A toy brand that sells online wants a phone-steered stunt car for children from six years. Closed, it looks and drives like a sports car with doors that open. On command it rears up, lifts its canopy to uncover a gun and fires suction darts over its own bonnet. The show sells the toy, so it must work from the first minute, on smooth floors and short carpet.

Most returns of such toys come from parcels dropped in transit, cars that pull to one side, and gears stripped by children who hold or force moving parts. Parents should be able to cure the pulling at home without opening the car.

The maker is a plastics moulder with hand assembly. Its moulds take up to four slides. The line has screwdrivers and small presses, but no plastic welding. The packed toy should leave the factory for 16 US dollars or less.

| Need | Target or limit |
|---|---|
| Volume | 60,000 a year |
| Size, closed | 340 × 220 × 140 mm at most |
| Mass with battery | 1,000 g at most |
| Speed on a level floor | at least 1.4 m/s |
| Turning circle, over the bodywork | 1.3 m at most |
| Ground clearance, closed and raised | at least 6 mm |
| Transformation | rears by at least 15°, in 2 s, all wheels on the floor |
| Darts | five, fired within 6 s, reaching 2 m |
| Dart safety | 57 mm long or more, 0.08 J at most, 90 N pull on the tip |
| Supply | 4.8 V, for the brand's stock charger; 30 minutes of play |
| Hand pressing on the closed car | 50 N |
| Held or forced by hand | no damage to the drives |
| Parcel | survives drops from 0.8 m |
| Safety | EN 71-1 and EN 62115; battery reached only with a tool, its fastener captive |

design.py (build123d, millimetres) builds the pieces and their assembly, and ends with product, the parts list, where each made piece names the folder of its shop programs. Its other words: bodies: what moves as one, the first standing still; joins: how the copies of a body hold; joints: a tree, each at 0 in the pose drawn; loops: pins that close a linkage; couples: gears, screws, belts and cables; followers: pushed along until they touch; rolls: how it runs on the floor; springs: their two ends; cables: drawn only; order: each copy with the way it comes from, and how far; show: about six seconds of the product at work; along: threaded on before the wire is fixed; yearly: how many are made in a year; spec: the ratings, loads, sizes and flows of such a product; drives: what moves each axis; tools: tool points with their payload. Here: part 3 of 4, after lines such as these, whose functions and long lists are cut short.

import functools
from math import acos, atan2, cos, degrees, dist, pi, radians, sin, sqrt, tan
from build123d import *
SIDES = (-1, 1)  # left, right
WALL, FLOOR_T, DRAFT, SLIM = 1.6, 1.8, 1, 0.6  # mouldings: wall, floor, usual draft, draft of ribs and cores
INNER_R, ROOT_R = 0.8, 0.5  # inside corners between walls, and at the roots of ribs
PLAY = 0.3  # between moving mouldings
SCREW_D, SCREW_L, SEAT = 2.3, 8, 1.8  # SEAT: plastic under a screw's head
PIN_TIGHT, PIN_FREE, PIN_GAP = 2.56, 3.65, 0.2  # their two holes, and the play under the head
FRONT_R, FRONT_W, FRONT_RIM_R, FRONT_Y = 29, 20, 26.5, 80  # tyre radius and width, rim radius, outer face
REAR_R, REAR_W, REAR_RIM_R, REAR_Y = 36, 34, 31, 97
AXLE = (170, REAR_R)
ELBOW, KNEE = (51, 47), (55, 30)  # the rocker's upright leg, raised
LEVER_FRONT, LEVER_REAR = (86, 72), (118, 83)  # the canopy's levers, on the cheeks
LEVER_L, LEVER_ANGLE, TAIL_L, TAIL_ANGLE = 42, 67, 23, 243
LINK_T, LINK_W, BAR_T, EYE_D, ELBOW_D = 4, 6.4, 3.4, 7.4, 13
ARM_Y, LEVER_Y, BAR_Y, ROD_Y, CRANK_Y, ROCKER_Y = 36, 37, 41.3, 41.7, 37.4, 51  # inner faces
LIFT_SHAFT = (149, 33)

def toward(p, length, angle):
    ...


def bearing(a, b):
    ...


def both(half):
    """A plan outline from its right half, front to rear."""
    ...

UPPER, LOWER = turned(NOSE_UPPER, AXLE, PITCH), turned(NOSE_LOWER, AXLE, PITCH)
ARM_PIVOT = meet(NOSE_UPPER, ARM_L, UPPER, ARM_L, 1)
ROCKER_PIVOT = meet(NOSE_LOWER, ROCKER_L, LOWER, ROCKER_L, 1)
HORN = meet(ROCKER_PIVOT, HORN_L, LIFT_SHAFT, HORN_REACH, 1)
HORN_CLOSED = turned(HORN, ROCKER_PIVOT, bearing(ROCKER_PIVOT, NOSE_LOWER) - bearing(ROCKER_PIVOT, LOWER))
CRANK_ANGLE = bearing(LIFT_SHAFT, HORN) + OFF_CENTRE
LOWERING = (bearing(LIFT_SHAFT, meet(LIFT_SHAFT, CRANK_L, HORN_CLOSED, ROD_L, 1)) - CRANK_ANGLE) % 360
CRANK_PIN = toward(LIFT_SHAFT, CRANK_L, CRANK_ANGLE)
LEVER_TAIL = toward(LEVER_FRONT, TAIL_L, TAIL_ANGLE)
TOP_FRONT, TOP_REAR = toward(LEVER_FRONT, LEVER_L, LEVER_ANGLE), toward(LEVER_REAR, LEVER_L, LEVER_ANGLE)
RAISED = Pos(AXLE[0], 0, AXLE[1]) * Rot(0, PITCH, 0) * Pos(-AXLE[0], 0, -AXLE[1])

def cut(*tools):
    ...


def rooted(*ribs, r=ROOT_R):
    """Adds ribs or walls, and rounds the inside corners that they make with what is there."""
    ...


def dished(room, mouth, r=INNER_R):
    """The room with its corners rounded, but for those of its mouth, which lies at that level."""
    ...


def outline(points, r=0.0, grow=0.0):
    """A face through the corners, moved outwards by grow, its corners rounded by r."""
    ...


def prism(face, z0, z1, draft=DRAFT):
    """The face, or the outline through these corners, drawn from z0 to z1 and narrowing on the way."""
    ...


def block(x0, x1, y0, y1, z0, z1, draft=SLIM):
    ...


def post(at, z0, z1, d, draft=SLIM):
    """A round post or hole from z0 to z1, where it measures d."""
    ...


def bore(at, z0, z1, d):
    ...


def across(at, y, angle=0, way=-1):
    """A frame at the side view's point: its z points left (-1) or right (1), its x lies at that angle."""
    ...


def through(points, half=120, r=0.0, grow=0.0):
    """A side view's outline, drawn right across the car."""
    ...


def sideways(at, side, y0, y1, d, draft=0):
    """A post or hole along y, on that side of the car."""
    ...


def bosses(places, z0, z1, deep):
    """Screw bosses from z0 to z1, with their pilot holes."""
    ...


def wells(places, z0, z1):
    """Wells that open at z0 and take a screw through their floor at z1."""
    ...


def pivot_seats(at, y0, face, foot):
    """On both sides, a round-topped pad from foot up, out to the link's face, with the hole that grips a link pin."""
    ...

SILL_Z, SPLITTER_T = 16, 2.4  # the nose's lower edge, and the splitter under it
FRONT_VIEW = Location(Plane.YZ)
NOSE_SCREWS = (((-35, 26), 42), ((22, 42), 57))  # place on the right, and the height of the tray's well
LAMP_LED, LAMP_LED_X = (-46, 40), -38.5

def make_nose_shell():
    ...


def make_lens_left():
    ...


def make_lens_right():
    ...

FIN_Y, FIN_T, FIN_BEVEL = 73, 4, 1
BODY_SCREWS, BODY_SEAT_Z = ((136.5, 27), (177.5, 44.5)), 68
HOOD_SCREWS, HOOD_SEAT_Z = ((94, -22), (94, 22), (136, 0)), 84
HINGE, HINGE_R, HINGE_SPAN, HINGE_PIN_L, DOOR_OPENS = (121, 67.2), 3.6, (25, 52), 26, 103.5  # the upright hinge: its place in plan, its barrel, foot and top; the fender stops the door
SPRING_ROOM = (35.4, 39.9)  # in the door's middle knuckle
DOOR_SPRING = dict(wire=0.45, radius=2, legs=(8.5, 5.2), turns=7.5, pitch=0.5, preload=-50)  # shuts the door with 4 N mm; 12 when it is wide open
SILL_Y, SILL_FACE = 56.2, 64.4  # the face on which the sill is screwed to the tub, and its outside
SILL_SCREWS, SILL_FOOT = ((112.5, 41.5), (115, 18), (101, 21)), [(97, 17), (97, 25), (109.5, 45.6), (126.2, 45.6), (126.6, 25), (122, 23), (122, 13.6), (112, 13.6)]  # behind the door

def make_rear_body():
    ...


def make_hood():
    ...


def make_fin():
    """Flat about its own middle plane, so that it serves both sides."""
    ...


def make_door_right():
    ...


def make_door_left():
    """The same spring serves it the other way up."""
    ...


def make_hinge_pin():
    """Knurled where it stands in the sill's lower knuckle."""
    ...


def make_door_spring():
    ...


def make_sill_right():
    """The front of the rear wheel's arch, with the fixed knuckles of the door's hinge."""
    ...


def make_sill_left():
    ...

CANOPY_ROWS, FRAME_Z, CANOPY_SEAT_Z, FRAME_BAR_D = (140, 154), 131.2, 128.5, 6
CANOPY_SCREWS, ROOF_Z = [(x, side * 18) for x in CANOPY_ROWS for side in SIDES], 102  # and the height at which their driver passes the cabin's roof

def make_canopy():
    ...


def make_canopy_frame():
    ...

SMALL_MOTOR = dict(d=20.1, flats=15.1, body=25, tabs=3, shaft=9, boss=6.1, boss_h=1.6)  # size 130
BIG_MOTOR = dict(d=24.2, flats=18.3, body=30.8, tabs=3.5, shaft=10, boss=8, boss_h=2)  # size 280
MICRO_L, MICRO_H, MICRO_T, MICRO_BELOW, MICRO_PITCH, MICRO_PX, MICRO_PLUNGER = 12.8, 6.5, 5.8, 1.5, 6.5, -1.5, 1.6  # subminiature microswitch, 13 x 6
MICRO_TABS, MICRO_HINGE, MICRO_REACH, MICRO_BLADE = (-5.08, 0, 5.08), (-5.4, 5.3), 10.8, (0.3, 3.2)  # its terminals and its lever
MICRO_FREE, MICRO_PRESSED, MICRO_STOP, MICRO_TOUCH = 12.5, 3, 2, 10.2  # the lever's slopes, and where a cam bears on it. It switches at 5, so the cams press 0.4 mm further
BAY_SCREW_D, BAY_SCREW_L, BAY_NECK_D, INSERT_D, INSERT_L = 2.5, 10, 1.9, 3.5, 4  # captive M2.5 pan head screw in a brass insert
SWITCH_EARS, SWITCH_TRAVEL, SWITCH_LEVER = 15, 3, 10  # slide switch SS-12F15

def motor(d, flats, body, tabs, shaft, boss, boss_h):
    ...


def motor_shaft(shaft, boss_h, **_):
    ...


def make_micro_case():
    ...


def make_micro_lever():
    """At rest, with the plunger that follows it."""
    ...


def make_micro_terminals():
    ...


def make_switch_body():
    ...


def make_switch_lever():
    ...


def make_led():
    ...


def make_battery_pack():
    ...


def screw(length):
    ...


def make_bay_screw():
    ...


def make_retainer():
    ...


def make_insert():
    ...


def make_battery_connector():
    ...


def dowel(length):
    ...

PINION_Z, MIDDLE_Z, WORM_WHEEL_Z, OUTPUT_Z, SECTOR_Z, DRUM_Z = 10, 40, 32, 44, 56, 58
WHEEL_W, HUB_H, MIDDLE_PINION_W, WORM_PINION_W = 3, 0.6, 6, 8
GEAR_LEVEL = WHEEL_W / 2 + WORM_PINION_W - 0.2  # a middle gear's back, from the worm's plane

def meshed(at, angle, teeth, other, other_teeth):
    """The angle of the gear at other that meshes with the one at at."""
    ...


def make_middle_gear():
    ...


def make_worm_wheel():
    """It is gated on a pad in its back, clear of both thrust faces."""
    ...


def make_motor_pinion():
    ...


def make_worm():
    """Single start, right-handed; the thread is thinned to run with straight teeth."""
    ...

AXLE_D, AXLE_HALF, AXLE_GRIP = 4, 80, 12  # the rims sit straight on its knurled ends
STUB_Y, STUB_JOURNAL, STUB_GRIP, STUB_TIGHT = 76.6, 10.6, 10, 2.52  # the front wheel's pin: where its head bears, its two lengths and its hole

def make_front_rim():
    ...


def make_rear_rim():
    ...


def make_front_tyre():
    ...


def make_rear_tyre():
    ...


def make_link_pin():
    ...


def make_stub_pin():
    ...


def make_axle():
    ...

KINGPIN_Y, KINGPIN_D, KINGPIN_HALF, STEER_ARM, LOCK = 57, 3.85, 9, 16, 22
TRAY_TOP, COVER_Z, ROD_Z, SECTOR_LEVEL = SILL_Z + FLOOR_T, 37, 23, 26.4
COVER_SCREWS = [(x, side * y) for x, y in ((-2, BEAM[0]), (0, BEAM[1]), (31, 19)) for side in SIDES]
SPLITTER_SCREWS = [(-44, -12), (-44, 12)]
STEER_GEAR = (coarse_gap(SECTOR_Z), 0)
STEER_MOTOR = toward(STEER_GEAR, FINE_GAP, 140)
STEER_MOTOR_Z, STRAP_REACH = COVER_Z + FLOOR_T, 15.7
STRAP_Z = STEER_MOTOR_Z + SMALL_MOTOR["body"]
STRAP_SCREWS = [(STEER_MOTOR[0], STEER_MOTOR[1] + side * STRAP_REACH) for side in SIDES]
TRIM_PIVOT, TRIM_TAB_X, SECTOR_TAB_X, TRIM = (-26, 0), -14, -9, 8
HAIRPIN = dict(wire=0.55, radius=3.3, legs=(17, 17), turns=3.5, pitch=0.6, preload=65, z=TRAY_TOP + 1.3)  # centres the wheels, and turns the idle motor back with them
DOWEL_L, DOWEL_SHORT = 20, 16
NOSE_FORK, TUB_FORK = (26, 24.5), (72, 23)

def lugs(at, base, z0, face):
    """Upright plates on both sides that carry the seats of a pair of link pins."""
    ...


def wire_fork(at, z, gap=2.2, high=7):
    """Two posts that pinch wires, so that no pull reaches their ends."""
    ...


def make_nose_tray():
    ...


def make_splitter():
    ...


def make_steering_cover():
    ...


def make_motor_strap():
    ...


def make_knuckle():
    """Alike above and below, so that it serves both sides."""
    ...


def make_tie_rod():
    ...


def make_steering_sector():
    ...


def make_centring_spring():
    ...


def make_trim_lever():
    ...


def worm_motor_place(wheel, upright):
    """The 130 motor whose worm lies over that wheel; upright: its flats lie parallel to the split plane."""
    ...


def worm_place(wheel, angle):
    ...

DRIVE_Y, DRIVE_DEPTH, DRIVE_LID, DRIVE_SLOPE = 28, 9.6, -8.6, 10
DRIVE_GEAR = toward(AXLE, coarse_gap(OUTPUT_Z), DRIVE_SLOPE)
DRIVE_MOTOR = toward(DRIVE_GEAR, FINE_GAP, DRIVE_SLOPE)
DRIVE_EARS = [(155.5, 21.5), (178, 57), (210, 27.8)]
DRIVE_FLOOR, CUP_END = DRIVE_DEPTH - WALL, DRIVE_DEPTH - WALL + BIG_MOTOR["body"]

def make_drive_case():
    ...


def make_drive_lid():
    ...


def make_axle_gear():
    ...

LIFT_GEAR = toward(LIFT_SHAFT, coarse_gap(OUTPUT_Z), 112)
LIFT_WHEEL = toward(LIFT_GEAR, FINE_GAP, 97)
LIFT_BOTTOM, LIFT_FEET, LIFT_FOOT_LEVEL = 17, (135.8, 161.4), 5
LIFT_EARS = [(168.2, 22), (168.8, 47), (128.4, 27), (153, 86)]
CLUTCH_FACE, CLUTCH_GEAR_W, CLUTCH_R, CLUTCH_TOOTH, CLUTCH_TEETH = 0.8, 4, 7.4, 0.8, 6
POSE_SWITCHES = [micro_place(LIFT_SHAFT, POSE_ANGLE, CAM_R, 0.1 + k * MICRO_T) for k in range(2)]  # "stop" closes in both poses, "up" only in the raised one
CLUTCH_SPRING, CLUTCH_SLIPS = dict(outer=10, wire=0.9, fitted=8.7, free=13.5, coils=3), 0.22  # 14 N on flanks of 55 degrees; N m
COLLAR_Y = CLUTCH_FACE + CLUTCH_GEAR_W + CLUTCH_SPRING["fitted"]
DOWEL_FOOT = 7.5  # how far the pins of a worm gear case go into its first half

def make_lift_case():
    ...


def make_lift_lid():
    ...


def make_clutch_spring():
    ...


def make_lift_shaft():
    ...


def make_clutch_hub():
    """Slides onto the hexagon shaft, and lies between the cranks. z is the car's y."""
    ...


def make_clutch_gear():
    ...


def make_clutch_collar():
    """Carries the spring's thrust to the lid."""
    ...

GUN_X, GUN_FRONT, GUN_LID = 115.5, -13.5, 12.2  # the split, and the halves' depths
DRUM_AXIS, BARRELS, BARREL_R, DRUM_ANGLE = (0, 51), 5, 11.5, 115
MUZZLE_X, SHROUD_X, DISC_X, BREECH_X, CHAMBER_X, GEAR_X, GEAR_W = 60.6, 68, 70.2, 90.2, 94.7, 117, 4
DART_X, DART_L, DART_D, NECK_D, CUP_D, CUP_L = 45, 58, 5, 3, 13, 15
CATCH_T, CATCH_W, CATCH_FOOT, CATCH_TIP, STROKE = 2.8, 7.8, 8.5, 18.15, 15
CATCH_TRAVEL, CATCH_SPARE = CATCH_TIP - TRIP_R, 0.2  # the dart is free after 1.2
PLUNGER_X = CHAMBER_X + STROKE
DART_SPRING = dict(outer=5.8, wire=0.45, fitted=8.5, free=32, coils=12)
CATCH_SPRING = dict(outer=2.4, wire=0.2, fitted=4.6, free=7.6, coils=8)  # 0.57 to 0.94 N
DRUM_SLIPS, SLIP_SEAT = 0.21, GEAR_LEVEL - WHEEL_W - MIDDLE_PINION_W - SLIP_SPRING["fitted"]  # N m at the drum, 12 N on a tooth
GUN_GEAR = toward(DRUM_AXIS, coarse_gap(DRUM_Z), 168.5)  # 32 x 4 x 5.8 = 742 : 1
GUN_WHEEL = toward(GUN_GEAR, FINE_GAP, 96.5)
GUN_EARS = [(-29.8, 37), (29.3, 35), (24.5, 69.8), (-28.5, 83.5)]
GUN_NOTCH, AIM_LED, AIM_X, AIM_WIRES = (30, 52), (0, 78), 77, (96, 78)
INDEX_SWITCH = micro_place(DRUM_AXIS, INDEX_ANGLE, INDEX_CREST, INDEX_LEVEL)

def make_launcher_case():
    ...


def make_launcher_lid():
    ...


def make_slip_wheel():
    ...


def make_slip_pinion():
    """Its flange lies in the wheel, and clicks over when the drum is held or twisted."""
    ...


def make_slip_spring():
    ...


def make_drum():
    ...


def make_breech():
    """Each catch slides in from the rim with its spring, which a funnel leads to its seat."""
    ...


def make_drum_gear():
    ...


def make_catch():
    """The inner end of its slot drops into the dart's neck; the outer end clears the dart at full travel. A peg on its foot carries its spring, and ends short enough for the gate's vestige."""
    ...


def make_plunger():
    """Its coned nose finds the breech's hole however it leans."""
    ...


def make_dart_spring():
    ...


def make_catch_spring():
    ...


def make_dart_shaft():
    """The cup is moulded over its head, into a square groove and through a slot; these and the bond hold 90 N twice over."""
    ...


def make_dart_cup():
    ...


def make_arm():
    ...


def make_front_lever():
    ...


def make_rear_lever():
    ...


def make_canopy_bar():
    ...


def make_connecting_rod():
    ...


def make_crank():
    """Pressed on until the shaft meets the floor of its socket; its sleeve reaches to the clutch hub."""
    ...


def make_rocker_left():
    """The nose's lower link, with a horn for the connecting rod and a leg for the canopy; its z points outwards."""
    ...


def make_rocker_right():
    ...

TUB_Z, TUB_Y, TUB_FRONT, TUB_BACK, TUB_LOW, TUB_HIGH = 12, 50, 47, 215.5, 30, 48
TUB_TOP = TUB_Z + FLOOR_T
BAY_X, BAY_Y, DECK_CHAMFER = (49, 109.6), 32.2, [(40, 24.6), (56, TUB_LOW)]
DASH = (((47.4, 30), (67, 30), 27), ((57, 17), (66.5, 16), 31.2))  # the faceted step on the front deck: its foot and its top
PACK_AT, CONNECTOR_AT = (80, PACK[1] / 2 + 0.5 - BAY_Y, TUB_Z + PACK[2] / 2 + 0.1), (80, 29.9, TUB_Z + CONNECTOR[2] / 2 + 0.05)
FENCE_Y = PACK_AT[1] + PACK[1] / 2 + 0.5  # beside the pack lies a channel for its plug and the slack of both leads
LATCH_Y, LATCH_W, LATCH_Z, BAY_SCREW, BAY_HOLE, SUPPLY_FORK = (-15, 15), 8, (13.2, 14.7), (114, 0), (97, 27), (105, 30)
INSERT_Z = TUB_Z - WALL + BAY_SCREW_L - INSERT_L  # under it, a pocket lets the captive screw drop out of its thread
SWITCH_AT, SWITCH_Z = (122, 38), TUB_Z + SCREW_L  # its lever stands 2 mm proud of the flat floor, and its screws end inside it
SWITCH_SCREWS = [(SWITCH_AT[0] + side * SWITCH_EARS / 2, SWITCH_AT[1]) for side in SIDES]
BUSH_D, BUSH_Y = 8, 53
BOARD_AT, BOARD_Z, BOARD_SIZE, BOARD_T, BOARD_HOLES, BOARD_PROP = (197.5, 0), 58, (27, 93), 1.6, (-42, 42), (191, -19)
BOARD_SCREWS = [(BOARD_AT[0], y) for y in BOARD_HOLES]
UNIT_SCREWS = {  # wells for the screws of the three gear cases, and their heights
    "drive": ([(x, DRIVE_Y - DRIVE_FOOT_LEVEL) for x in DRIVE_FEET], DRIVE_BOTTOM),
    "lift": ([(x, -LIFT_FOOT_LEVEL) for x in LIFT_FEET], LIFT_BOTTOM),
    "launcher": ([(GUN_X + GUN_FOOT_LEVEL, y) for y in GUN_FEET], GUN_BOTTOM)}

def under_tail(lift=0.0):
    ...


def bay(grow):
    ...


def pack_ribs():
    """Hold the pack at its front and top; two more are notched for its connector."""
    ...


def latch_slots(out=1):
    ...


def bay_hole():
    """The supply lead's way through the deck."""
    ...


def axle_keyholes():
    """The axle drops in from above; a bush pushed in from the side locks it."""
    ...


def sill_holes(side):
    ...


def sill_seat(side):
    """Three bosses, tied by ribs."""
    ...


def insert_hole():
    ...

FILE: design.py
def rocker_stops():
    """On both sides, a rib behind the rocker's horn, which rests on it when a hand presses the closed car."""
    way = bearing(ROCKER_PIVOT, HORN_CLOSED)
    low, high = (toward(toward(ROCKER_PIVOT, reach, way), LINK_W / 2 + 0.15, way - 90) for reach in (9, 12))
    rib = through([(low[0] - 0.15, TUB_Z), low, high, (high[0] + 2, high[1]), (high[0] + 2.2, TUB_Z)])
    return [rib & block(low[0] - 5, high[0] + 5, side * (TUB_Y - 1), side * (ROCKER_Y + LINK_T - 0.5), TUB_Z, high[1] + 1) for side in SIDES]


def dash():
    return Solid.make_loft([Wire.make_polygon([(x, y, z) for x, y in both([front, back])]) for front, back, z in DASH], ruled=True)


def tower_hollow(at):
    return post(at, TUB_Z, BOARD_Z - 9, 3.8)


def make_tub():
    plan = both([(TUB_FRONT, TUB_Y), (TUB_BACK, TUB_Y)])
    with BuildPart() as tub:
        add(prism(outline(plan, 3), TUB_Z, TUB_HIGH, SLIM))
        cut(dished(prism(outline(plan, 1.6, -1.8), TUB_HIGH, TUB_TOP, SLIM) - under_tail(FLOOR_T + 0.1), TUB_HIGH, FLOOR_T / 2))
        cut(through([(40, 24.6), (56, TUB_LOW), (105, TUB_LOW), (110.5, TUB_HIGH + 1), (40, TUB_HIGH + 1)]))
        cut(*[block(40, 52, side * (ARM_Y - 1), side * (ARM_Y + LINK_T + 2), 32, 19) for side in SIDES])  # the arms swing through
        rooted(bay(FLOOR_T), r=INNER_R)
        add(dash())
        lugs(ARM_PIVOT, (ARM_PIVOT[0] - 8, ARM_PIVOT[0] + 8), TUB_TOP, ARM_Y - PLAY)
        add([block(ROCKER_PIVOT[0] - 4, ROCKER_PIVOT[0] + 4, side * 46.5, side * 49, TUB_TOP, ROCKER_PIVOT[1] + 4) for side in SIDES])
        pivot_seats(ROCKER_PIVOT, TUB_Y - 1, ROCKER_Y - PLAY, TUB_Z)
        add(rocker_stops())
        cut(dished(bay(0), TUB_Z, FLOOR_T / 2).cut(*pack_ribs()))
        rooted(block(PACK_AT[0] - 22, PACK_AT[0] + 22, FENCE_Y, FENCE_Y + 1.2, TUB_LOW, PACK_AT[2] - 1))  # the fence at the pack's end
        cut(*latch_slots(), bay_hole())
        add(post(BAY_SCREW, TUB_TOP, INSERT_Z + INSERT_L + 2.8, 2 * INSERT_D + 0.6))
        cut(insert_hole())
        wire_fork(TUB_FORK, TUB_LOW)
        wire_fork(SUPPLY_FORK, TUB_LOW, 1.5, 5)
        for places, top in UNIT_SCREWS.values():
            wells(places, TUB_Z, top)
        wells([(x, side * y) for x, y in BODY_SCREWS for side in SIDES], TUB_Z, BODY_SEAT_Z)
        add([block(138, 160, 9.3, 10.7, TUB_TOP, LIFT_BOTTOM + 0.15), post(BOARD_PROP, TUB_Z, BOARD_Z, 3)])
        add([post(at, TUB_Z, BOARD_Z - 7.4, 6.6) for at in BOARD_SCREWS])
        bosses(BOARD_SCREWS, BOARD_Z - 8, BOARD_Z, 7.2)
        cut(*map(tower_hollow, BOARD_SCREWS))
        bosses(SWITCH_SCREWS, TUB_TOP, SWITCH_Z, SWITCH_Z - TUB_Z)
        cut(block(SWITCH_AT[0] - 3.6, SWITCH_AT[0] + 3.6, SWITCH_AT[1] - 2, SWITCH_AT[1] + 2, TUB_Z, TUB_TOP, 0))
        add([*sill_seat(-1), *sill_seat(1)])
        cut(*sill_holes(-1), *sill_holes(1))
        add([sideways(AXLE, side, TUB_Y - 1, BUSH_Y, BUSH_D + 4, DRAFT) for side in SIDES])
        cut(*axle_keyholes())
        cut(under_tail())
    return tub.part


def make_axle_bush():
    with BuildPart() as bush:
        add([bore((0, 0), 0, 2.7, BUSH_D + 3), bore((0, 0), 0, -4.6, BUSH_D)])
        chamfer(bush.edges().group_by(Axis.Z)[0], 0.4)
        cut(bore((0, 0), -5, 3, AXLE_D + 0.25))
    return bush.part


def make_battery_door():
    front, low = BAY_X[0] + 0.3, TUB_Z - WALL
    with BuildPart() as door:
        add(prism(outline(both([(front, BAY_Y + 3.5), (BAY_X[1] + 2, BAY_Y + 3.5), (BAY_X[1] + 2, 7), (BAY_SCREW[0] + 4, 4.5)]), 1), TUB_Z, low, 0))
        for y in LATCH_Y:
            add([block(front, front + 1.3, y - LATCH_W / 2, y + LATCH_W / 2, TUB_Z, LATCH_Z[1] - 0.25, 0), block(TUB_FRONT + 0.2, front, y - LATCH_W / 2, y + LATCH_W / 2, LATCH_Z[0] + 0.05, LATCH_Z[1] - 0.25, 0)])
        add([block(x, x + 1.2, -10, 10, low + 0.5, low - 0.6, 10) for x in (96, 99, 102)])  # thumb grip
        cut(bore(BAY_SCREW, low, TUB_Z, BAY_SCREW_D + 0.2))
    return door.part


def make_main_board():
    with BuildPart() as board:
        with BuildSketch():
            RectangleRounded(*BOARD_SIZE, 2)
            with Locations(*[(0, y) for y in BOARD_HOLES]):
                Circle(1.35, mode=Mode.SUBTRACT)
        extrude(amount=BOARD_T)
    return board.part


# ---------------------------------------------------------------- where the pieces stand
def seat(frame, at, level, angle=0, over=False):
    """A place in that frame, turned by angle; over: upside down."""
    return frame * Pos(*at, level) * Rot(0, 0, angle) * Rot(180 * over, 0, 0)


def on_side(at, y, side, angle=0):
    return RAISED * across(at, side * y, angle, side)


NOSE, LIFT, DRIVE = Location(), RAISED * across((0, 0), 0), RAISED * across((0, 0), DRIVE_Y)
GUN = RAISED * Pos(GUN_X, 0, 0) * FRONT_VIEW
DRUM = seat(RAISED * FRONT_VIEW, DRUM_AXIS, 0, DRUM_ANGLE)
BARREL = [DRUM * Rot(0, 0, 360 * k / BARRELS) for k in range(BARRELS)]

TRAINS = {  # frame; the output's centre, angle and teeth; the middle gear's centre, level and way up; the first wheel's centre and teeth
    "drive": (DRIVE, AXLE, 0, OUTPUT_Z, DRIVE_GEAR, WHEEL_W, True, DRIVE_MOTOR, PINION_Z),
    "steering": (NOSE, (0, 0), 0, SECTOR_Z, STEER_GEAR, COVER_Z - 2, True, STEER_MOTOR, PINION_Z),
    "lift": (LIFT, LIFT_SHAFT, CRANK_ANGLE, OUTPUT_Z, LIFT_GEAR, -GEAR_LEVEL, False, LIFT_WHEEL, WORM_WHEEL_Z),
    "drum": (GUN, DRUM_AXIS, DRUM_ANGLE, DRUM_Z, GUN_GEAR, GEAR_LEVEL, True, GUN_WHEEL, WORM_WHEEL_Z)}
MIDDLE, FIRST_ANGLE = {}, {}
for train, (frame, centre, angle, teeth, middle, level, over, first, _) in TRAINS.items():
    angle = meshed(centre, angle, teeth, middle, PINION_Z)
    MIDDLE[train], FIRST_ANGLE[train] = seat(frame, middle, level, angle, over), meshed(middle, angle, MIDDLE_Z, first, PINION_Z)
PINION = {"drive": seat(DRIVE, DRIVE_MOTOR, DRIVE_FLOOR, FIRST_ANGLE["drive"], True), "steering": seat(NOSE, STEER_MOTOR, STEER_MOTOR_Z, FIRST_ANGLE["steering"], True)}
WORM_WHEEL = {"lift": seat(LIFT, LIFT_WHEEL, WHEEL_W / 2, FIRST_ANGLE["lift"], True), "drum": seat(GUN, GUN_WHEEL, -WHEEL_W / 2, FIRST_ANGLE["drum"])}
WORM = {"lift": LIFT * worm_place(LIFT_WHEEL, FIRST_ANGLE["lift"]), "drum": GUN * worm_place(GUN_WHEEL, FIRST_ANGLE["drum"])}
BIG_MOTOR_AT = seat(DRIVE, DRIVE_MOTOR, DRIVE_FLOOR, DRIVE_SLOPE + 90, True)
SMALL_MOTOR_AT = [seat(NOSE, STEER_MOTOR, STEER_MOTOR_Z, 90, True), LIFT * worm_motor_place(LIFT_WHEEL, True), GUN * worm_motor_place(GUN_WHEEL, False)]
GEAR_PINS = [*[seat(NOSE, at, COVER_Z + 1 - DOWEL_L) for at in ((0, 0), STEER_GEAR)], *[seat(LIFT, at, DOWEL_FOOT, 0, True) for at in (LIFT_WHEEL, LIFT_GEAR)],
             *[seat(GUN, at, -DOWEL_FOOT) for at in (GUN_WHEEL, GUN_GEAR)]]
MICRO_AT, MICRO_SLOPES = [*[LIFT * place for place in POSE_SWITCHES], GUN * INDEX_SWITCH], (MICRO_PRESSED, MICRO_PRESSED + 0.3, MICRO_FREE)
MICRO_HINGE_AT = [seat(place, MICRO_HINGE, MICRO_T / 2, slope - MICRO_FREE) for place, slope in zip(MICRO_AT, MICRO_SLOPES)]
HINGE_AT = [seat(RAISED, (HINGE[0], side * HINGE[1]), HINGE_SPAN[0]) for side in SIDES]
COIL_L = DOOR_SPRING["turns"] * DOOR_SPRING["pitch"]
DOOR_SPRING_AT = [seat(place, (0, 0), sum(SPRING_ROOM) / 2 - HINGE_SPAN[0] + side * COIL_L / 2, side * 90, side > 0) for place, side in zip(HINGE_AT, SIDES)]
POWER_SWITCH = seat(RAISED, SWITCH_AT, SWITCH_Z)
LAMP_AT = [seat(FRONT_VIEW, (-side * LAMP_LED[0], LAMP_LED[1]), LAMP_LED_X + 1, 0, True) for side in SIDES]
AIM_AT = seat(GUN, AIM_LED, AIM_X + WALL + 1 - GUN_X, 0, True)
FRONT_WHEEL = [across((0, FRONT_R), side * FRONT_Y, 90, side) for side in SIDES]
REAR_WHEEL = [on_side(AXLE, REAR_Y, side, 108) for side in SIDES]
BOARD = seat(RAISED, BOARD_AT, BOARD_Z)

OUTSIDE = LINK_T + PIN_GAP
PINS = {  # a pair of link pins at each: its place, the y of its head, the way that the head faces, the piece that grips it
    "nose upper": (UPPER, ARM_Y + OUTSIDE, 1, "Steering cover-1"), "nose lower": (LOWER, ROCKER_Y + OUTSIDE, 1, "Nose tray-1"),
    "arm": (ARM_PIVOT, ARM_Y + OUTSIDE, 1, "Tub-1"), "rocker": (ROCKER_PIVOT, ROCKER_Y + OUTSIDE, 1, "Tub-1"),
    "horn": (HORN, ROCKER_Y + OUTSIDE, 1, "Connecting rod-{k}"), "crank": (CRANK_PIN, ROD_Y + OUTSIDE, 1, "Crank-{k}"),
    "tail": (LEVER_TAIL, BAR_Y + OUTSIDE, 1, "Front lever-{k}"), "elbow": (ELBOW, BAR_Y - PIN_GAP, -1, "Rocker {hand}-1"),
    "front lever": (LEVER_FRONT, LEVER_Y + OUTSIDE, 1, "Rear body-1"), "rear lever": (LEVER_REAR, LEVER_Y + OUTSIDE, 1, "Rear body-1"),
    "front top": (TOP_FRONT, LEVER_Y - PIN_GAP, -1, "Canopy frame-1"), "rear top": (TOP_REAR, LEVER_Y - PIN_GAP, -1, "Canopy frame-1")}
SCREWS = {
    "trim": [seat(NOSE, TRIM_PIVOT, SILL_Z - SEAT, 0, True)],
    "cover": [seat(NOSE, at, COVER_Z + FLOOR_T) for at in COVER_SCREWS],
    "strap": [seat(NOSE, at, STRAP_Z + SEAT) for at in STRAP_SCREWS],
    "splitter": [seat(NOSE, at, SILL_Z - SPLITTER_T, 0, True) for at in SPLITTER_SCREWS],
    "nose": [seat(NOSE, (x, side * y), z - SEAT, 0, True) for (x, y), z in NOSE_SCREWS for side in SIDES],
    "canopy": [seat(NOSE, at, CANOPY_SEAT_Z - SEAT, 0, True) for at in CANOPY_SCREWS],
    "drive lid": [seat(DRIVE, at, -SEAT, 0, True) for at in DRIVE_EARS],
    "lift lid": [seat(LIFT, at, -SEAT, 0, True) for at in LIFT_EARS],
    "launcher lid": [seat(GUN, at, SEAT) for at in GUN_EARS],
    **{unit: [seat(RAISED, at, top - SEAT, 0, True) for at in places] for unit, (places, top) in UNIT_SCREWS.items()},
    "board": [seat(RAISED, at, BOARD_Z + BOARD_T) for at in BOARD_SCREWS],
    "switch": [seat(RAISED, at, SWITCH_Z + 0.5) for at in SWITCH_SCREWS],
    "hood": [seat(RAISED, at, HOOD_SEAT_Z - SEAT, 0, True) for at in HOOD_SCREWS],
    "body": [seat(RAISED, (x, side * y), BODY_SEAT_Z - SEAT, 0, True) for x, y in BODY_SCREWS for side in SIDES],
    "left sill": [on_side(at, SILL_Y + SEAT, -1) for at in SILL_SCREWS],
    "right sill": [on_side(at, SILL_Y + SEAT, 1) for at in SILL_SCREWS]}


if __name__ == "__main__":
    front_rim, rear_rim, front_tyre, rear_tyre, fin, knuckle = make_front_rim(), make_rear_rim(), make_front_tyre(), make_rear_tyre(), make_fin(), make_knuckle()
    arm, rod, crank, bar, front_lever, rear_lever = make_arm(), make_connecting_rod(), make_crank(), make_canopy_bar(), make_front_lever(), make_rear_lever()
    middle_gear, worm_wheel, worm, pinion, bush = make_middle_gear(), make_worm_wheel(), make_worm(), make_motor_pinion(), make_axle_bush()
    catch, catch_spring, plunger, dart_spring, dart_shaft, dart_cup = make_catch(), make_catch_spring(), make_plunger(), make_dart_spring(), make_dart_shaft(), make_dart_cup()
    link_pin, stub_pin, gear_pin, usual_screw = make_link_pin(), make_stub_pin(), dowel(DOWEL_L), screw(SCREW_L)
    small_motor, small_shaft, micro_case, micro_lever, led = motor(**SMALL_MOTOR), motor_shaft(**SMALL_MOTOR), make_micro_case(), make_micro_lever(), make_led()

    micro_terminals, hinge_pin, door_spring = make_micro_terminals(), make_hinge_pin(), make_door_spring()
    assembly = Compound(children=[
        NOSE * make_nose_shell(),  # Nose shell-1
        NOSE * make_lens_left(),  # Lens left-1
        NOSE * make_lens_right(),  # Lens right-1
        *[place * led for place in LAMP_AT],  # Headlamp LED
        NOSE * make_splitter(),  # Splitter-1
        NOSE * make_nose_tray(),  # Nose tray-1
        NOSE * make_steering_cover(),  # Steering cover-1
        seat(NOSE, STEER_MOTOR, STRAP_Z, 90) * make_motor_strap(),  # Motor strap-1
        seat(NOSE, (0, 0), SECTOR_LEVEL) * make_steering_sector(),  # Steering sector-1
        seat(NOSE, (0, 0), HAIRPIN["z"]) * make_centring_spring(),  # Centring spring-1
        seat(NOSE, TRIM_PIVOT, SILL_Z) * make_trim_lever(),  # Trim lever-1
        seat(NOSE, (-STEER_ARM, 0), ROD_Z) * make_tie_rod(),  # Tie rod-1
        *[seat(NOSE, (0, side * KINGPIN_Y), FRONT_R, 0, side < 0) * knuckle for side in SIDES],  # Knuckle
        *[across((0, FRONT_R), side * STUB_Y, 0, side) * stub_pin for side in SIDES],  # Stub pin
        *[place * front_rim for place in FRONT_WHEEL],  # Front rim
        *[place * front_tyre for place in FRONT_WHEEL],  # Front tyre
        RAISED * make_tub(),  # Tub-1
        RAISED * make_battery_door(),  # Battery door-1
        RAISED * Pos(*PACK_AT) * make_battery_pack(),  # Battery pack-1
        RAISED * Pos(*CONNECTOR_AT) * make_battery_connector(),  # Battery connector-1
        seat(RAISED, BAY_SCREW, INSERT_Z, 0, True) * make_insert(),  # Insert-1
        seat(RAISED, BAY_SCREW, TUB_Z) * make_retainer(),  # Retaining washer-1
        seat(RAISED, BAY_SCREW, TUB_Z - WALL, 0, True) * make_bay_screw(),  # Bay screw-1
        POWER_SWITCH * make_switch_body(),  # Power switch-1
        POWER_SWITCH * Pos(SWITCH_TRAVEL / 2, 0, 0) * make_switch_lever(),  # Power switch lever-1
        BOARD * make_main_board(),  # Main board-1
        RAISED * make_rear_body(),  # Rear body-1
        RAISED * make_hood(),  # Hood-1
        *[RAISED * across((0, 0), side * FIN_Y) * fin for side in SIDES],  # Fin
        on_side((0, 0), 0, -1) * make_door_left(),  # Door left-1
        on_side((0, 0), 0, 1) * make_door_right(),  # Door right-1
        on_side((0, 0), 0, -1) * make_sill_left(),  # Sill left-1
        on_side((0, 0), 0, 1) * make_sill_right(),  # Sill right-1
        *[place * hinge_pin for place in HINGE_AT],  # Hinge pin
        *[place * door_spring for place in DOOR_SPRING_AT],  # Door spring
        NOSE * make_canopy(),  # Canopy-1
        NOSE * make_canopy_frame(),  # Canopy frame-1
        DRIVE * make_drive_case(),  # Drive case-1
        DRIVE * make_drive_lid(),  # Drive lid-1
        BIG_MOTOR_AT * motor(**BIG_MOTOR),  # Motor 280-1
        BIG_MOTOR_AT * motor_shaft(**BIG_MOTOR),  # Motor 280 shaft-1
        seat(DRIVE, DRIVE_GEAR, DRIVE_FLOOR, 0, True) * dowel(DOWEL_SHORT),  # Short gear pin-1
        seat(DRIVE, AXLE, 0.3 - MIDDLE_PINION_W) * make_axle_gear(),  # Axle gear-1
        on_side(AXLE, 0, 1) * make_axle(),  # Axle-1
        *[on_side(AXLE, BUSH_Y, side) * bush for side in SIDES],  # Axle bush
        *[place * rear_rim for place in REAR_WHEEL],  # Rear rim
        *[place * rear_tyre for place in REAR_WHEEL],  # Rear tyre
        *[place * small_motor for place in SMALL_MOTOR_AT],  # Motor 130
        *[place * small_shaft for place in SMALL_MOTOR_AT],  # Motor 130 shaft
        *[place * pinion for place in PINION.values()],  # Motor pinion
        *[place * worm for place in WORM.values()],  # Worm
        *[place * worm_wheel for place in WORM_WHEEL.values()],  # Worm wheel
        *[MIDDLE[train] * middle_gear for train in ("drive", "steering", "lift")],  # Middle gear
        MIDDLE["drum"] * make_slip_wheel(),  # Slip wheel-1
        MIDDLE["drum"] * make_slip_pinion(),  # Slip pinion-1
        seat(GUN, GUN_GEAR, SLIP_SEAT) * make_slip_spring(),  # Slip spring-1
        *[place * gear_pin for place in GEAR_PINS],  # Gear pin
        *[place * micro_case for place in MICRO_AT],  # Microswitch
        *[place * Pos(-MICRO_HINGE[0], -MICRO_HINGE[1], -MICRO_T / 2) * micro_lever for place in MICRO_HINGE_AT],  # Microswitch lever
        *[place * micro_terminals for place in MICRO_AT],  # Microswitch terminals
        LIFT * make_lift_case(),  # Lift case-1
        LIFT * make_lift_lid(),  # Lift lid-1
        seat(LIFT, LIFT_SHAFT, 0, CRANK_ANGLE) * make_lift_shaft(),  # Lift shaft-1
        seat(LIFT, LIFT_SHAFT, 0, CRANK_ANGLE, True) * make_clutch_hub(),  # Clutch hub-1
        seat(LIFT, LIFT_SHAFT, -CLUTCH_FACE, CRANK_ANGLE, True) * make_clutch_gear(),  # Clutch gear-1
        seat(LIFT, LIFT_SHAFT, -CLUTCH_FACE - CLUTCH_GEAR_W, 0, True) * make_clutch_spring(),  # Clutch spring-1
        seat(LIFT, LIFT_SHAFT, -COLLAR_Y, CRANK_ANGLE, True) * make_clutch_collar(),  # Clutch collar-1
        *[on_side(LIFT_SHAFT, CRANK_Y, side, CRANK_ANGLE) * crank for side in SIDES],  # Crank
        *[on_side(CRANK_PIN, ROD_Y, side, bearing(CRANK_PIN, HORN)) * rod for side in SIDES],  # Connecting rod
        RAISED * across((0, 0), -ROCKER_Y) * make_rocker_left(),  # Rocker left-1
        RAISED * across((0, 0), ROCKER_Y) * make_rocker_right(),  # Rocker right-1
        *[on_side(ARM_PIVOT, ARM_Y, side, bearing(ARM_PIVOT, UPPER)) * arm for side in SIDES],  # Arm
        *[on_side(ELBOW, BAR_Y, side, bearing(ELBOW, LEVER_TAIL)) * bar for side in SIDES],  # Canopy bar
        *[RAISED * across(LEVER_FRONT, y, LEVER_ANGLE) * front_lever for y in (-LEVER_Y, LEVER_Y + LINK_T)],  # Front lever
        *[on_side(LEVER_REAR, LEVER_Y, side, LEVER_ANGLE) * rear_lever for side in SIDES],  # Rear lever
        *[RAISED * across(at, side * y, 0, side * way) * link_pin for at, y, way, _ in PINS.values() for side in SIDES],  # Link pin
        GUN * make_launcher_case(),  # Launcher case-1
        GUN * make_launcher_lid(),  # Launcher lid-1
        AIM_AT * led,  # Aiming LED-1
        DRUM * make_drum(),  # Drum-1
        DRUM * make_breech(),  # Breech-1
        DRUM * make_drum_gear(),  # Drum gear-1
        DRUM * Pos(0, 0, CHAMBER_X + SEAT) * screw(12),  # Long screw-1
        *[place * Pos(0, 0, BREECH_X + 0.1) * catch for place in BARREL],  # Catch
        *[place * Pos(CATCH_FOOT, 0, BREECH_X + 0.1 + CATCH_T / 2) * Rot(0, -90, 0) * catch_spring for place in BARREL],  # Catch spring
        *[place * Pos(BARREL_R, 0, PLUNGER_X) * plunger for place in BARREL],  # Plunger
        *[place * Pos(BARREL_R, 0, PLUNGER_X + 1.3) * dart_spring for place in BARREL],  # Dart spring
        *[place * Pos(BARREL_R, 0, DART_X) * dart_shaft for place in BARREL],  # Dart shaft
        *[place * Pos(BARREL_R, 0, DART_X) * dart_cup for place in BARREL],  # Dart cup
        *[place * usual_screw for places in SCREWS.values() for place in places],  # Screw
    ])


# ---------------------------------------------------------------- the product
def xyz(place, x=0, y=0, z=0):
    return [round(v, 3) for v in (place * Pos(x, y, z)).position]


def way_of(place, x=0, y=0, z=1):
    return [round(v, 5) for v in (place * Pos(x, y, z)).position - place.position]


def copies(name, *numbers):
    return [f"{name}-{k}" for k in numbers]


def screws(*groups):
    every = [group for group, places in SCREWS.items() for _ in places]
    return [f"Screw-{k}" for k, group in enumerate(every, 1) if group in groups]


def pins(*names, k=None):
    """The link pins of those pairs; with k, only the left (1) or right (2) ones."""
    return [f"Link pin-{2 * list(PINS).index(name) + j}" for name in names for j in ((k,) if k else (1, 2))]


def hinge(name, on, place, moves=None, **more):
    return {"name": name, "type": "hinge", "on": on, "moves": moves or name, "at": xyz(place), "axis": way_of(place), **more}


def slide(name, on, place, way, travel, **more):
    return {"name": name, "type": "slide", "on": on, "moves": name, "at": xyz(place), "axis": way_of(place, *way), "range": travel, **more}


def pivot(pair, side):
    at, y = PINS[pair][:2]
    return RAISED * across(at, side * y, 0, 1)


def closes(first, second, place):
    return {"between": [first, second], "at": xyz(place), "axis": way_of(place)}


def put(names, way=None, travel=30, **more):
    return {"put": [names] if isinstance(names, str) else names, **({"from": way, "travel": travel} if way else {}), **more}


def group(name, *steps):
    return {"group": name, "steps": list(steps)}


def against(way):
    return [-v for v in way]


def powered(name, motor_name, k, gear, place):
    """A motor with its pinion or worm pressed on."""
    return group(name, put([f"{motor_name}-{k}", f"{motor_name} shaft-{k}"]), put(gear, way_of(place), 15))


HANDS = ((1, -1, "left"), (2, 1, "right"))
SHOTS, FLIGHT = range(1, BARRELS + 1), 120
TOP, BOTTOM, LEFT, RIGHT, AHEAD = [0, 0, 1], [0, 0, -1], [0, -1, 0], [0, 1, 0], [-1, 0, 0]
UP, DOWN, AFT, FORE = way_of(RAISED), way_of(RAISED, z=-1), way_of(RAISED, 1, 0, 0), way_of(RAISED, -1, 0, 0)  # as the raised body lies

BLUE, WHITE, BLACK, GREY, NATURAL = "#1569c7 plastic", "white plastic", "black plastic", "#6d6f72 plastic", "#efece2 plastic"
MADE = (
    ("ABS", BLUE, "Nose shell, Door left, Door right, Sill left, Sill right, Fin"),
    ("ABS", WHITE, "Rear body, Canopy, Steering cover"),
    ("ABS", BLACK, "Hood, Splitter, Nose tray, Tub, Battery door, Front rim, Rear rim, Arm, Canopy frame, Canopy bar, Trim lever, Motor strap, Drive case, Drive lid, Lift case, Lift lid"),
    ("ABS", GREY, "Launcher case, Launcher lid, Drum, Breech, Front lever, Rear lever, Rocker left, Rocker right"),
    ("acetal (POM)", NATURAL, "Motor pinion, Worm, Worm wheel, Middle gear, Slip wheel, Slip pinion, Axle gear, Steering sector, Drum gear, Clutch gear, Clutch hub, Clutch collar, Catch, Plunger, Axle bush"),
    ("acetal (POM)", BLACK, "Crank, Connecting rod, Knuckle, Tie rod"),
    ("PC", "clear", "Lens left, Lens right"), ("PP", BLACK, "Dart shaft"), ("TPE", "#e0231c plastic", "Dart cup"), ("TPE", "black rubber", "Front tyre, Rear tyre"),
    ("cold-heading steel C10C", "zinc steel", "Link pin, Stub pin, Hinge pin, Axle, Lift shaft"),
    ("spring steel", "steel", "Centring spring, Door spring, Clutch spring, Slip spring, Dart spring, Catch spring"), ("FR4", "green plastic", "Main board"))
MOTOR_130, MOTOR_280 = "small brushed DC motor 130, 6 V, 12500 rpm", "small brushed DC motor 280, 6 V, 9500 rpm"  # ordered with knurled shafts and varistors
MICROSWITCH, SLIDE_SWITCH = "subminiature microswitch with lever, 13 x 6, 3 A, PCB", "slide switch, SS-12F15 pattern with 10 mm lever, 0.5 A 50 V DC"
PIECES = {
    **{name: {"folder": name.lower().replace(" ", "_"), "material": material, "finish": finish} for material, finish, names in MADE for name in names.split(", ")},
    "Motor 130": {"bought": MOTOR_130, "material": "steel", "finish": "zinc steel", "grams": 16.6},
    "Motor 130 shaft": {"bought": MOTOR_130, "material": "steel", "finish": "steel", "grams": 0.27},
    "Motor 280": {"bought": MOTOR_280, "material": "steel", "finish": "zinc steel", "grams": 41.5},
    "Motor 280 shaft": {"bought": MOTOR_280, "material": "steel", "finish": "steel", "grams": 0.3},
    "Microswitch": {"bought": MICROSWITCH, "material": "pbt", "finish": BLACK, "grams": 0.45},
    "Microswitch terminals": {"bought": MICROSWITCH, "material": "brass", "finish": "silver-plated", "grams": 0.066},
    "Microswitch lever": {"bought": MICROSWITCH, "material": "stainless steel 301", "finish": "stainless steel", "grams": 0.1},
    "Power switch": {"bought": SLIDE_SWITCH, "material": "steel", "finish": "zinc steel", "grams": 1.2},
    "Power switch lever": {"bought": SLIDE_SWITCH, "material": "PA6", "finish": BLACK, "grams": 0.1},
    "Battery pack": {"bought": "NiMH battery pack 4 x AA, 4.8 V 700 mAh, with resettable fuse and lead", "material": "steel", "finish": "green plastic", "grams": 90},
    "Battery connector": {"bought": "keyed plug and receptacle JST RCY, 2 poles, 3 A", "material": "PA6", "finish": "red plastic", "grams": 0.8},
    "Insert": {"bought": "INSERT M2.5x4"},
    "Bay screw": {"bought": "captive pan head screw M2.5 x 10 with reduced shank, cross recess", "material": "steel", "finish": "zinc steel", "grams": 0.5,
                  "threads": [{"male": True, "d": BAY_SCREW_D, "pitch": 0.45, "from": [0, 0, INSERT_L - BAY_SCREW_L], "to": [0, 0, -BAY_SCREW_L]}]},
    "Retaining washer": {"bought": "nylon retaining washer for M2.5 captive screws", "material": "PA6", "finish": NATURAL, "grams": 0.01, "flexible": True},
    "Headlamp LED": {"bought": "LED 3", "finish": "clear"}, "Aiming LED": {"bought": "LED 3", "finish": "red plastic"},
    "Gear pin": {"bought": "ISO2338 2x20"}, "Short gear pin": {"bought": "ISO2338 2x16"},
    "Screw": {"bought": "TAPPING 2.3x8"}, "Long screw": {"bought": "TAPPING 2.3x12"}}
PIECES["Centring spring"]["flexible"] = PIECES["Door spring"]["flexible"] = True

SWITCHES = {"stop switch": "Clutch hub-1", "up switch": "Clutch hub-1", "index switch": "Breech-1"}  # and their cams
BODIES = {
    "nose": ["Nose shell-1", "Nose tray-1", "Steering cover-1"],
    "body": ["Tub-1", "Battery door-1", "Battery pack-1", "Power switch-1", "Main board-1", "Rear body-1", "Hood-1", "Sill left-1", "Sill right-1", "Drive case-1", "Drive lid-1",
             "Motor 280-1", "Short gear pin-1", "Lift case-1", "Lift lid-1", "Launcher case-1", "Launcher lid-1", "Aiming LED-1", *copies("Fin", 1, 2), *copies("Axle bush", 1, 2),
             *copies("Motor 130", 2, 3), *copies("Gear pin", 3, 4, 5, 6), *copies("Microswitch", 1, 2, 3), *copies("Microswitch terminals", 1, 2, 3), *pins("arm", "rocker", "front lever", "rear lever"),
             "Battery connector-1", "Insert-1", "Bay screw-1", "Retaining washer-1", *copies("Hinge pin", 1, 2), *copies("Door spring", 1, 2),
             *screws(*list(SCREWS)[list(SCREWS).index("drive lid"):])],
    "canopy": ["Canopy-1", "Canopy frame-1", *screws("canopy"), *pins("front top", "rear top")],
    "drive": ["Axle-1", "Axle gear-1", *copies("Rear rim", 1, 2), *copies("Rear tyre", 1, 2)],
    "steering": ["Steering sector-1"], "tie rod": ["Tie rod-1"], "trim": ["Trim lever-1"], "power": ["Power switch lever-1"],
    "lift": ["Lift shaft-1", "Clutch hub-1", "Clutch gear-1", "Clutch spring-1", "Clutch collar-1", *copies("Crank", 1, 2), *pins("crank")],  # the gear clicks over on the hub under overload
    "drum": ["Drum-1", "Breech-1", "Drum gear-1", "Long screw-1", *copies("Catch spring", *SHOTS), *copies("Dart spring", *SHOTS)],
    **{switch: [f"Microswitch lever-{k}"] for k, switch in enumerate(SWITCHES, 1)},
    "drive rotor": ["Motor 280 shaft-1", "Motor pinion-1"], "steering rotor": ["Motor 130 shaft-1", "Motor pinion-2"],
    "lift rotor": ["Motor 130 shaft-2", "Worm-1"], "drum rotor": ["Motor 130 shaft-3", "Worm-2"],
    **{f"{train} middle gear": [f"Middle gear-{k}"] for k, train in enumerate(("drive", "steering", "lift"), 1)},
    "drum middle gear": ["Slip wheel-1", "Slip spring-1", "Slip pinion-1"],  # the pinion clicks over on the wheel under overload
    **{f"{train} worm wheel": [f"Worm wheel-{k}"] for k, train in enumerate(WORM, 1)}}
JOINS = [
    ["Lens left-1", "Nose shell-1", "glue"], ["Lens right-1", "Nose shell-1", "glue"], ["Headlamp LED-1", "Lens left-1", "glue"], ["Headlamp LED-2", "Lens right-1", "glue"],
    ["Aiming LED-1", "Launcher case-1", "glue"], ["Axle gear-1", "Axle-1", "press"],
    ["Short gear pin-1", "Drive case-1", "press"],  # all gear pins are only pushed in, and their lids' blind holes keep them
    ["Insert-1", "Tub-1", "press"],  # its knurl is melted in
    ["Retaining washer-1", "Bay screw-1", "press"],
    *[[f"Gear pin-{k + 1}", ("Nose tray-1", "Lift case-1", "Launcher case-1")[k // 2], "press"] for k in range(6)],
    *[[*BODIES[f"{train} rotor"], "press"] for train in TRAINS], *[[f"Dart cup-{k}", f"Dart shaft-{k}", "overmould"] for k in SHOTS]]
JOINTS = [  # all are greased plain bores; the wheels' run at 0.005 MPa m/s
    hinge("steering", "nose", seat(NOSE, (0, 0), SECTOR_LEVEL), range=[-LOCK, LOCK]),
    hinge("tie rod", "steering", seat(NOSE, (-STEER_ARM, 0), SECTOR_LEVEL)),
    hinge("trim", "nose", seat(NOSE, TRIM_PIVOT, SILL_Z), range=[-TRIM, TRIM], holds_by=[*screws("trim"), "Trim lever-1"]),
    hinge("left rocker", "nose", pivot("nose lower", -1)),
    hinge("body", "left rocker", pivot("rocker", -1)),
    hinge("right rocker", "nose", pivot("nose lower", 1)),
    hinge("lift", "body", seat(LIFT, LIFT_SHAFT, 0), range=[0, LOWERING]),
    hinge("drive", "body", seat(DRIVE, AXLE, 0)),
    hinge("drum", "body", DRUM * Pos(0, 0, BREECH_X)),
    slide("power", "body", POWER_SWITCH, (1, 0, 0), [-SWITCH_TRAVEL, 0], holds_by=["Power switch-1", "Power switch lever-1"]),
    *[hinge(switch, "body", place, range=[MICRO_STOP - slope, MICRO_FREE - slope]) for switch, place, slope in zip(SWITCHES, MICRO_HINGE_AT, MICRO_SLOPES)]]
LOOPS, COUPLES = [closes("right rocker", "body", pivot("rocker", 1))], []
FOLLOWERS = [{"joint": switch, "between": [*BODIES[switch], cam], "toward": 1} for switch, cam in SWITCHES.items()]
SPRINGS = [{"copy": "Centring spring-1", "from": ["trim", [TRIM_TAB_X, -HAIRPIN["radius"], HAIRPIN["z"]]],
            "to": ["steering", [SECTOR_TAB_X, HAIRPIN["radius"], HAIRPIN["z"] + HAIRPIN["turns"] * HAIRPIN["pitch"]]], "window": True}]

for k, side, hand in HANDS:
    BODIES |= {f"{hand} knuckle": [f"Knuckle-{k}", f"Stub pin-{k}"], f"{hand} front wheel": [f"Front rim-{k}", f"Front tyre-{k}"],
               f"{hand} rocker": [f"Rocker {hand}-1", *pins("elbow", k=k)], f"{hand} arm": [f"Arm-{k}"], f"{hand} rod": [f"Connecting rod-{k}", *pins("horn", k=k)],
               f"{hand} bar": [f"Canopy bar-{k}"], f"{hand} front lever": [f"Front lever-{k}", *pins("tail", k=k)], f"{hand} rear lever": [f"Rear lever-{k}"], f"{hand} door": [f"Door {hand}-1"]}
    JOINS += [[*pins(pair, k=k), grip.format(k=k, hand=hand), "press"] for pair, (*_, grip) in PINS.items()]
    JOINS += [[f"Stub pin-{k}", f"Knuckle-{k}", "press"], [f"Rear rim-{k}", "Axle-1", "press"], [f"Fin-{k}", "Rear body-1", "glue"], [f"Hinge pin-{k}", f"Sill {hand}-1", "press"],
              [f"Front tyre-{k}", f"Front rim-{k}", "snap"], [f"Rear tyre-{k}", f"Rear rim-{k}", "snap"],  # stretched over the bead
              [f"Axle bush-{k}", "Tub-1", "press"], [f"Crank-{k}", "Lift shaft-1", "press"]]  # pushed home; the wheel's hub and the tub's wall keep them there
    JOINTS += [hinge(f"{hand} knuckle", "nose", seat(NOSE, (0, side * KINGPIN_Y), FRONT_R)), hinge(f"{hand} front wheel", f"{hand} knuckle", across((0, FRONT_R), side * (FRONT_Y - FRONT_W / 2))),
               hinge(f"{hand} arm", "nose", pivot("nose upper", side)), hinge(f"{hand} rod", "lift", pivot("crank", side)), hinge(f"{hand} bar", f"{hand} rocker", pivot("elbow", side)),
               hinge(f"{hand} front lever", "body", pivot("front lever", side)), hinge(f"{hand} rear lever", "body", pivot("rear lever", side)),
               hinge(f"{hand} door", "body", seat(HINGE_AT[k - 1], (0, 0), sum(SPRING_ROOM) / 2 - HINGE_SPAN[0], 0, side > 0), range=[0, DOOR_OPENS])]
    SPRINGS.append({"copy": f"Door spring-{k}", "from": ["body", xyz(DOOR_SPRING_AT[k - 1], -DOOR_SPRING["legs"][0], -DOOR_SPRING["radius"])],
                    "to": [f"{hand} door", xyz(DOOR_SPRING_AT[k - 1], -DOOR_SPRING["legs"][1], DOOR_SPRING["radius"], COIL_L)]})
    LOOPS += [closes("tie rod", f"{hand} knuckle", seat(NOSE, (-STEER_ARM, side * KINGPIN_Y), FRONT_R)), closes(f"{hand} arm", "body", pivot("arm", side)),
              closes(f"{hand} rod", f"{hand} rocker", pivot("horn", side)), closes(f"{hand} bar", f"{hand} front lever", pivot("tail", side)),
              closes(f"{hand} rear lever", "canopy", pivot("rear top", side))]
JOINTS.append(hinge("canopy", "left front lever", pivot("front top", -1)))
LOOPS.append(closes("right front lever", "canopy", pivot("front top", 1)))

OUTPUT_GEAR = {"drive": "Axle gear-1", "steering": "Steering sector-1", "lift": "Clutch gear-1", "drum": "Drum gear-1"}
RATIO = {}
for train, (frame, _, _, teeth, middle, level, _, first, first_teeth) in TRAINS.items():
    on, gear, rotor = "nose" if train == "steering" else "body", f"{train} middle gear", f"{train} rotor"
    fast = f"{train} worm wheel" if train in WORM else rotor
    JOINTS += [hinge(gear, on, seat(frame, middle, level)), hinge(fast, on, seat(frame, first, level))]
    COUPLES += [{"follows": gear, "drive": train, "ratio": -teeth / PINION_Z, "between": [BODIES[gear][-1], OUTPUT_GEAR[train]]},
                {"follows": fast, "drive": gear, "ratio": -MIDDLE_Z / PINION_Z, "between": [BODIES[fast][-1], BODIES[gear][0]]}]
    RATIO[train] = teeth * MIDDLE_Z / PINION_Z ** 2
    if train in WORM:
        JOINTS.append(hinge(rotor, on, WORM[train]))
        COUPLES.append({"follows": rotor, "drive": fast, "ratio": -first_teeth, "between": [BODIES[rotor][-1], *BODIES[fast]]})
        RATIO[train] *= first_teeth

for k, place in enumerate(BARREL, 1):
    bore_at, released = place * Pos(BARREL_R, 0, BREECH_X), {f"catch {k}": -CATCH_TRAVEL}
    BODIES |= {f"catch {k}": [f"Catch-{k}"], f"plunger {k}": [f"Plunger-{k}"], f"dart {k}": [f"Dart shaft-{k}", f"Dart cup-{k}"]}
    JOINTS += [slide(f"catch {k}", "drum", bore_at, (1, 0, 0), [-CATCH_TRAVEL - CATCH_SPARE, 0]),
               slide(f"dart {k}", "drum", bore_at, (0, 0, -1), [0, FLIGHT], comes_out=True, after=released, holds_by=[f"Catch-{k}", f"Dart shaft-{k}"]),
               slide(f"plunger {k}", "drum", bore_at, (0, 0, -1), [0, STROKE])]
    FOLLOWERS += [{"joint": f"catch {k}", "between": [f"Catch-{k}", "Launcher case-1"], "toward": 1}, {"joint": f"plunger {k}", "between": [f"Plunger-{k}", f"Dart shaft-{k}"], "toward": 1}]
    SPRINGS += [{"copy": f"Catch spring-{k}", "from": ["drum", xyz(place, CATCH_FOOT - CATCH_SPRING["fitted"], 0, BREECH_X + 1.5)], "to": [f"catch {k}", xyz(place, CATCH_FOOT, 0, BREECH_X + 1.5)]},
                {"copy": f"Dart spring-{k}", "from": ["drum", xyz(place, BARREL_R, 0, PLUNGER_X + 1.3 + DART_SPRING["fitted"])], "to": [f"plunger {k}", xyz(place, BARREL_R, 0, PLUNGER_X + 1.3)]}]


def drive(train, motor_name, k, rated, stall, rpm):
    """Ratings at the joint, from the motor's at 6 V: the pack gives 4.8 V, a spur stage passes 90% and a worm 40%.
    Clutches limit the lift and the drum, and its driver's 0.42 A the steering."""
    gain, volts = RATIO[train] * 0.9 ** 2 * (0.4 if train in WORM else 1), 4.8 / 6
    peak = {"lift": CLUTCH_SLIPS, "drum": DRUM_SLIPS, "steering": 0.0013 * gain}.get(train, stall * volts * gain)
    return {"joint": train, "by": [f"{motor_name}-{k}", f"{motor_name} shaft-{k}"], "rated": round(rated * gain, 3), "peak": round(peak, 3), "speed": round(6 * rpm * volts / RATIO[train])}


def microswitch(k, way):
    return put([f"Microswitch-{k}", f"Microswitch lever-{k}", f"Microswitch terminals-{k}"], way)


def both_sides(step):
    return [step(k, [0, side, 0], hand) for k, side, hand in HANDS]


def pinned(*pairs):
    return [put(pins(pair, k=k), [0, side * PINS[pair][2], 0], 10) for pair in pairs for k, side, _ in HANDS]


ORDER = [
    powered("drive motor", "Motor 280", 1, "Motor pinion-1", BIG_MOTOR_AT),
    *[powered(f"{train} motor", "Motor 130", k, BODIES[f"{train} rotor"][-1], SMALL_MOTOR_AT[k - 1]) for k, train in enumerate(("steering", "lift", "drum"), 1)],
    group("axle", put("Axle-1"), put("Axle gear-1", RIGHT, 60)),
    group("drive unit", put("Drive case-1"), put("Short gear pin-1", RIGHT), put("@drive motor", RIGHT, 50), put("Middle gear-1", RIGHT), put("@axle", RIGHT, 115),
          put("Drive lid-1", RIGHT, 70), put(screws("drive lid"), RIGHT, 12)),
    group("clutch", put("Lift shaft-1"), put("Clutch hub-1", LEFT, 60), put("Clutch gear-1", RIGHT, 45), put("Clutch spring-1", RIGHT, 45), put("Clutch collar-1", RIGHT, 35)),
    group("lift unit", put("Lift case-1"), put(copies("Gear pin", 3, 4), RIGHT), microswitch(2, RIGHT), microswitch(1, RIGHT),
          put("@clutch", RIGHT, 55, turn={"at": xyz(LIFT, *LIFT_SHAFT), "axis": way_of(LIFT), "angle": LOWERING / 2}),  # its cams go in beside the levers, and then turn onto them
          put("@lift motor", RIGHT), put("Worm wheel-1", RIGHT), put("Middle gear-3", RIGHT), put("Lift lid-1", RIGHT, 45), put(screws("lift lid"), RIGHT, 12),
          *both_sides(lambda k, out, _: put(f"Crank-{k}", out, 30)), *both_sides(lambda k, out, _: put(f"Connecting rod-{k}", out, 12)), *pinned("crank")),
    *[group(f"catch {k}", put(f"Catch-{k}"), put(f"Catch spring-{k}", way_of(place, -1, 0, 0), 6)) for k, place in enumerate(BARREL, 1)],
    group("rotor", put("Drum-1"), put("Breech-1", AFT, 10), *[put(f"@catch {k}", way_of(place, 1, 0, 0), 16) for k, place in enumerate(BARREL, 1)],
          put(copies("Plunger", *SHOTS), AFT)),  # each plunger drops through its catch, and keeps it in against the spring
    group("launcher", put("Launcher case-1"), put("Aiming LED-1", AFT, 50), put(copies("Gear pin", 5, 6), AFT), put("@rotor", AFT, 70), microswitch(3, AFT),
          put(copies("Dart spring", *SHOTS), AFT), put("Drum gear-1", AFT, 35), put("Long screw-1", AFT, 45), put("@drum motor", AFT), put("Worm wheel-2", AFT),
          put("Slip spring-1", AFT), put("Slip pinion-1", AFT), put("Slip wheel-1", AFT), put("Launcher lid-1", AFT), put(screws("launcher lid"), AFT, 12)),
    *[group(f"{hand} {end.lower()} wheel", put(f"{end} rim-{k}"), put(f"{end} tyre-{k}", [0, side, 0], 40)) for k, side, hand in HANDS for end in ("Front", "Rear")],
    group("nose chassis", put("Nose tray-1"), put("Trim lever-1", BOTTOM), put(screws("trim"), BOTTOM, 12), put(copies("Gear pin", 1, 2), TOP), put("Centring spring-1", TOP),
          put("Tie rod-1", TOP), put("Steering sector-1", TOP), put("Middle gear-2", TOP), put(copies("Knuckle", 1, 2), TOP), put("Steering cover-1", TOP, 40), put(screws("cover"), TOP, 12),
          put("@steering motor", TOP), put("Motor strap-1", TOP), put(screws("strap"), TOP, 12), put("Splitter-1", BOTTOM), put(screws("splitter"), BOTTOM, 12)),
    group("nose shell", put("Nose shell-1"), put(["Lens left-1", "Lens right-1"], AHEAD), put(copies("Headlamp LED", 1, 2), against(AHEAD), 12)),
    group("canopy frame", put("Canopy frame-1"), put([*copies("Front lever", 1, 2), *copies("Rear lever", 1, 2)], BOTTOM, 15), *pinned("front top", "rear top")),
    group("rear shell", put("Rear body-1"), put(copies("Fin", 1, 2), UP), put("@canopy frame", UP, 60), *pinned("front lever", "rear lever"),  # pressed in the open, on an anvil inside the cheeks
          put("Canopy-1", TOP, 60), put(screws("canopy"), BOTTOM, 12), put("Hood-1", path=[way_of(RAISED, z=11), way_of(RAISED, -80, 0, 0)]), put(screws("hood"), DOWN, 12)),
    *[group(f"{hand} door", put(f"Door {hand}-1"), put(f"Door spring-{k}", [0, -side, 0], 10)) for k, side, hand in HANDS],
    *[group(f"{hand} rocker", put(f"Rocker {hand}-1"), put(f"Canopy bar-{k}", [0, -side, 0], 10), put(pins("elbow", k=k), [0, -side, 0], 10)) for k, side, hand in HANDS],
    *[group(f"dart {k}", put(f"Dart shaft-{k}"), put(f"Dart cup-{k}", in_place="poured")) for k in SHOTS],
    put("Tub-1"), put("Insert-1", DOWN, 12), put(["Power switch-1", "Power switch lever-1"], UP, 40), put(screws("switch"), UP, 40),
    put("@drive unit", UP, 70), *both_sides(lambda k, out, _: put(f"Axle bush-{k}", out, 35)), put(screws("drive"), DOWN, 20),
    put(copies("Arm", 1, 2), UP, 60), *pinned("arm"), put("@lift unit", path=[way_of(RAISED, z=2), way_of(RAISED, -3.6, 0, 0), way_of(RAISED, z=80)]),
    put(screws("lift"), DOWN, 20), put("@launcher", UP, 70), put(screws("launcher"), DOWN, 30), put("Main board-1", UP), put(screws("board"), UP, 12),
    put("@nose chassis", AHEAD, 40), *pinned("nose upper"),
    put("@rear shell", UP, 80), put(screws("body"), DOWN, 70),
    *both_sides(lambda k, out, hand: put(f"@{hand} rocker", out, 30)), *pinned("nose lower", "rocker", "horn", "tail"),
    put("@nose shell", TOP, 70), put(screws("nose"), BOTTOM, 50),
    *both_sides(lambda k, out, hand: put(f"Sill {hand}-1", out, 45)), *both_sides(lambda k, out, hand: put(screws(f"{hand} sill"), out, 12)),
    *both_sides(lambda k, out, hand: put(f"@{hand} door", out, 40)), put(copies("Hinge pin", 1, 2), DOWN),
    *both_sides(lambda k, out, hand: put(f"@{hand} front wheel", out)), *both_sides(lambda k, out, _: put(f"Stub pin-{k}", out, 25)),
    *both_sides(lambda k, out, hand: put(f"@{hand} rear wheel", out, 45)),
    put(["Battery pack-1", "Battery connector-1"], DOWN, 25), put("Retaining washer-1", DOWN, 5), put("Battery door-1", path=[way_of(RAISED, 2.1, 0, 0), way_of(RAISED, z=-10)]),
    put("Bay screw-1", DOWN, 14),  # its thread runs through the washer once, which then keeps it in the door
    *[put(f"@dart {k}", FORE, 50, aside={f"Catch-{k}": way_of(place, -CATCH_TRAVEL, 0, 0)}) for k, place in enumerate(BARREL, 1)]]
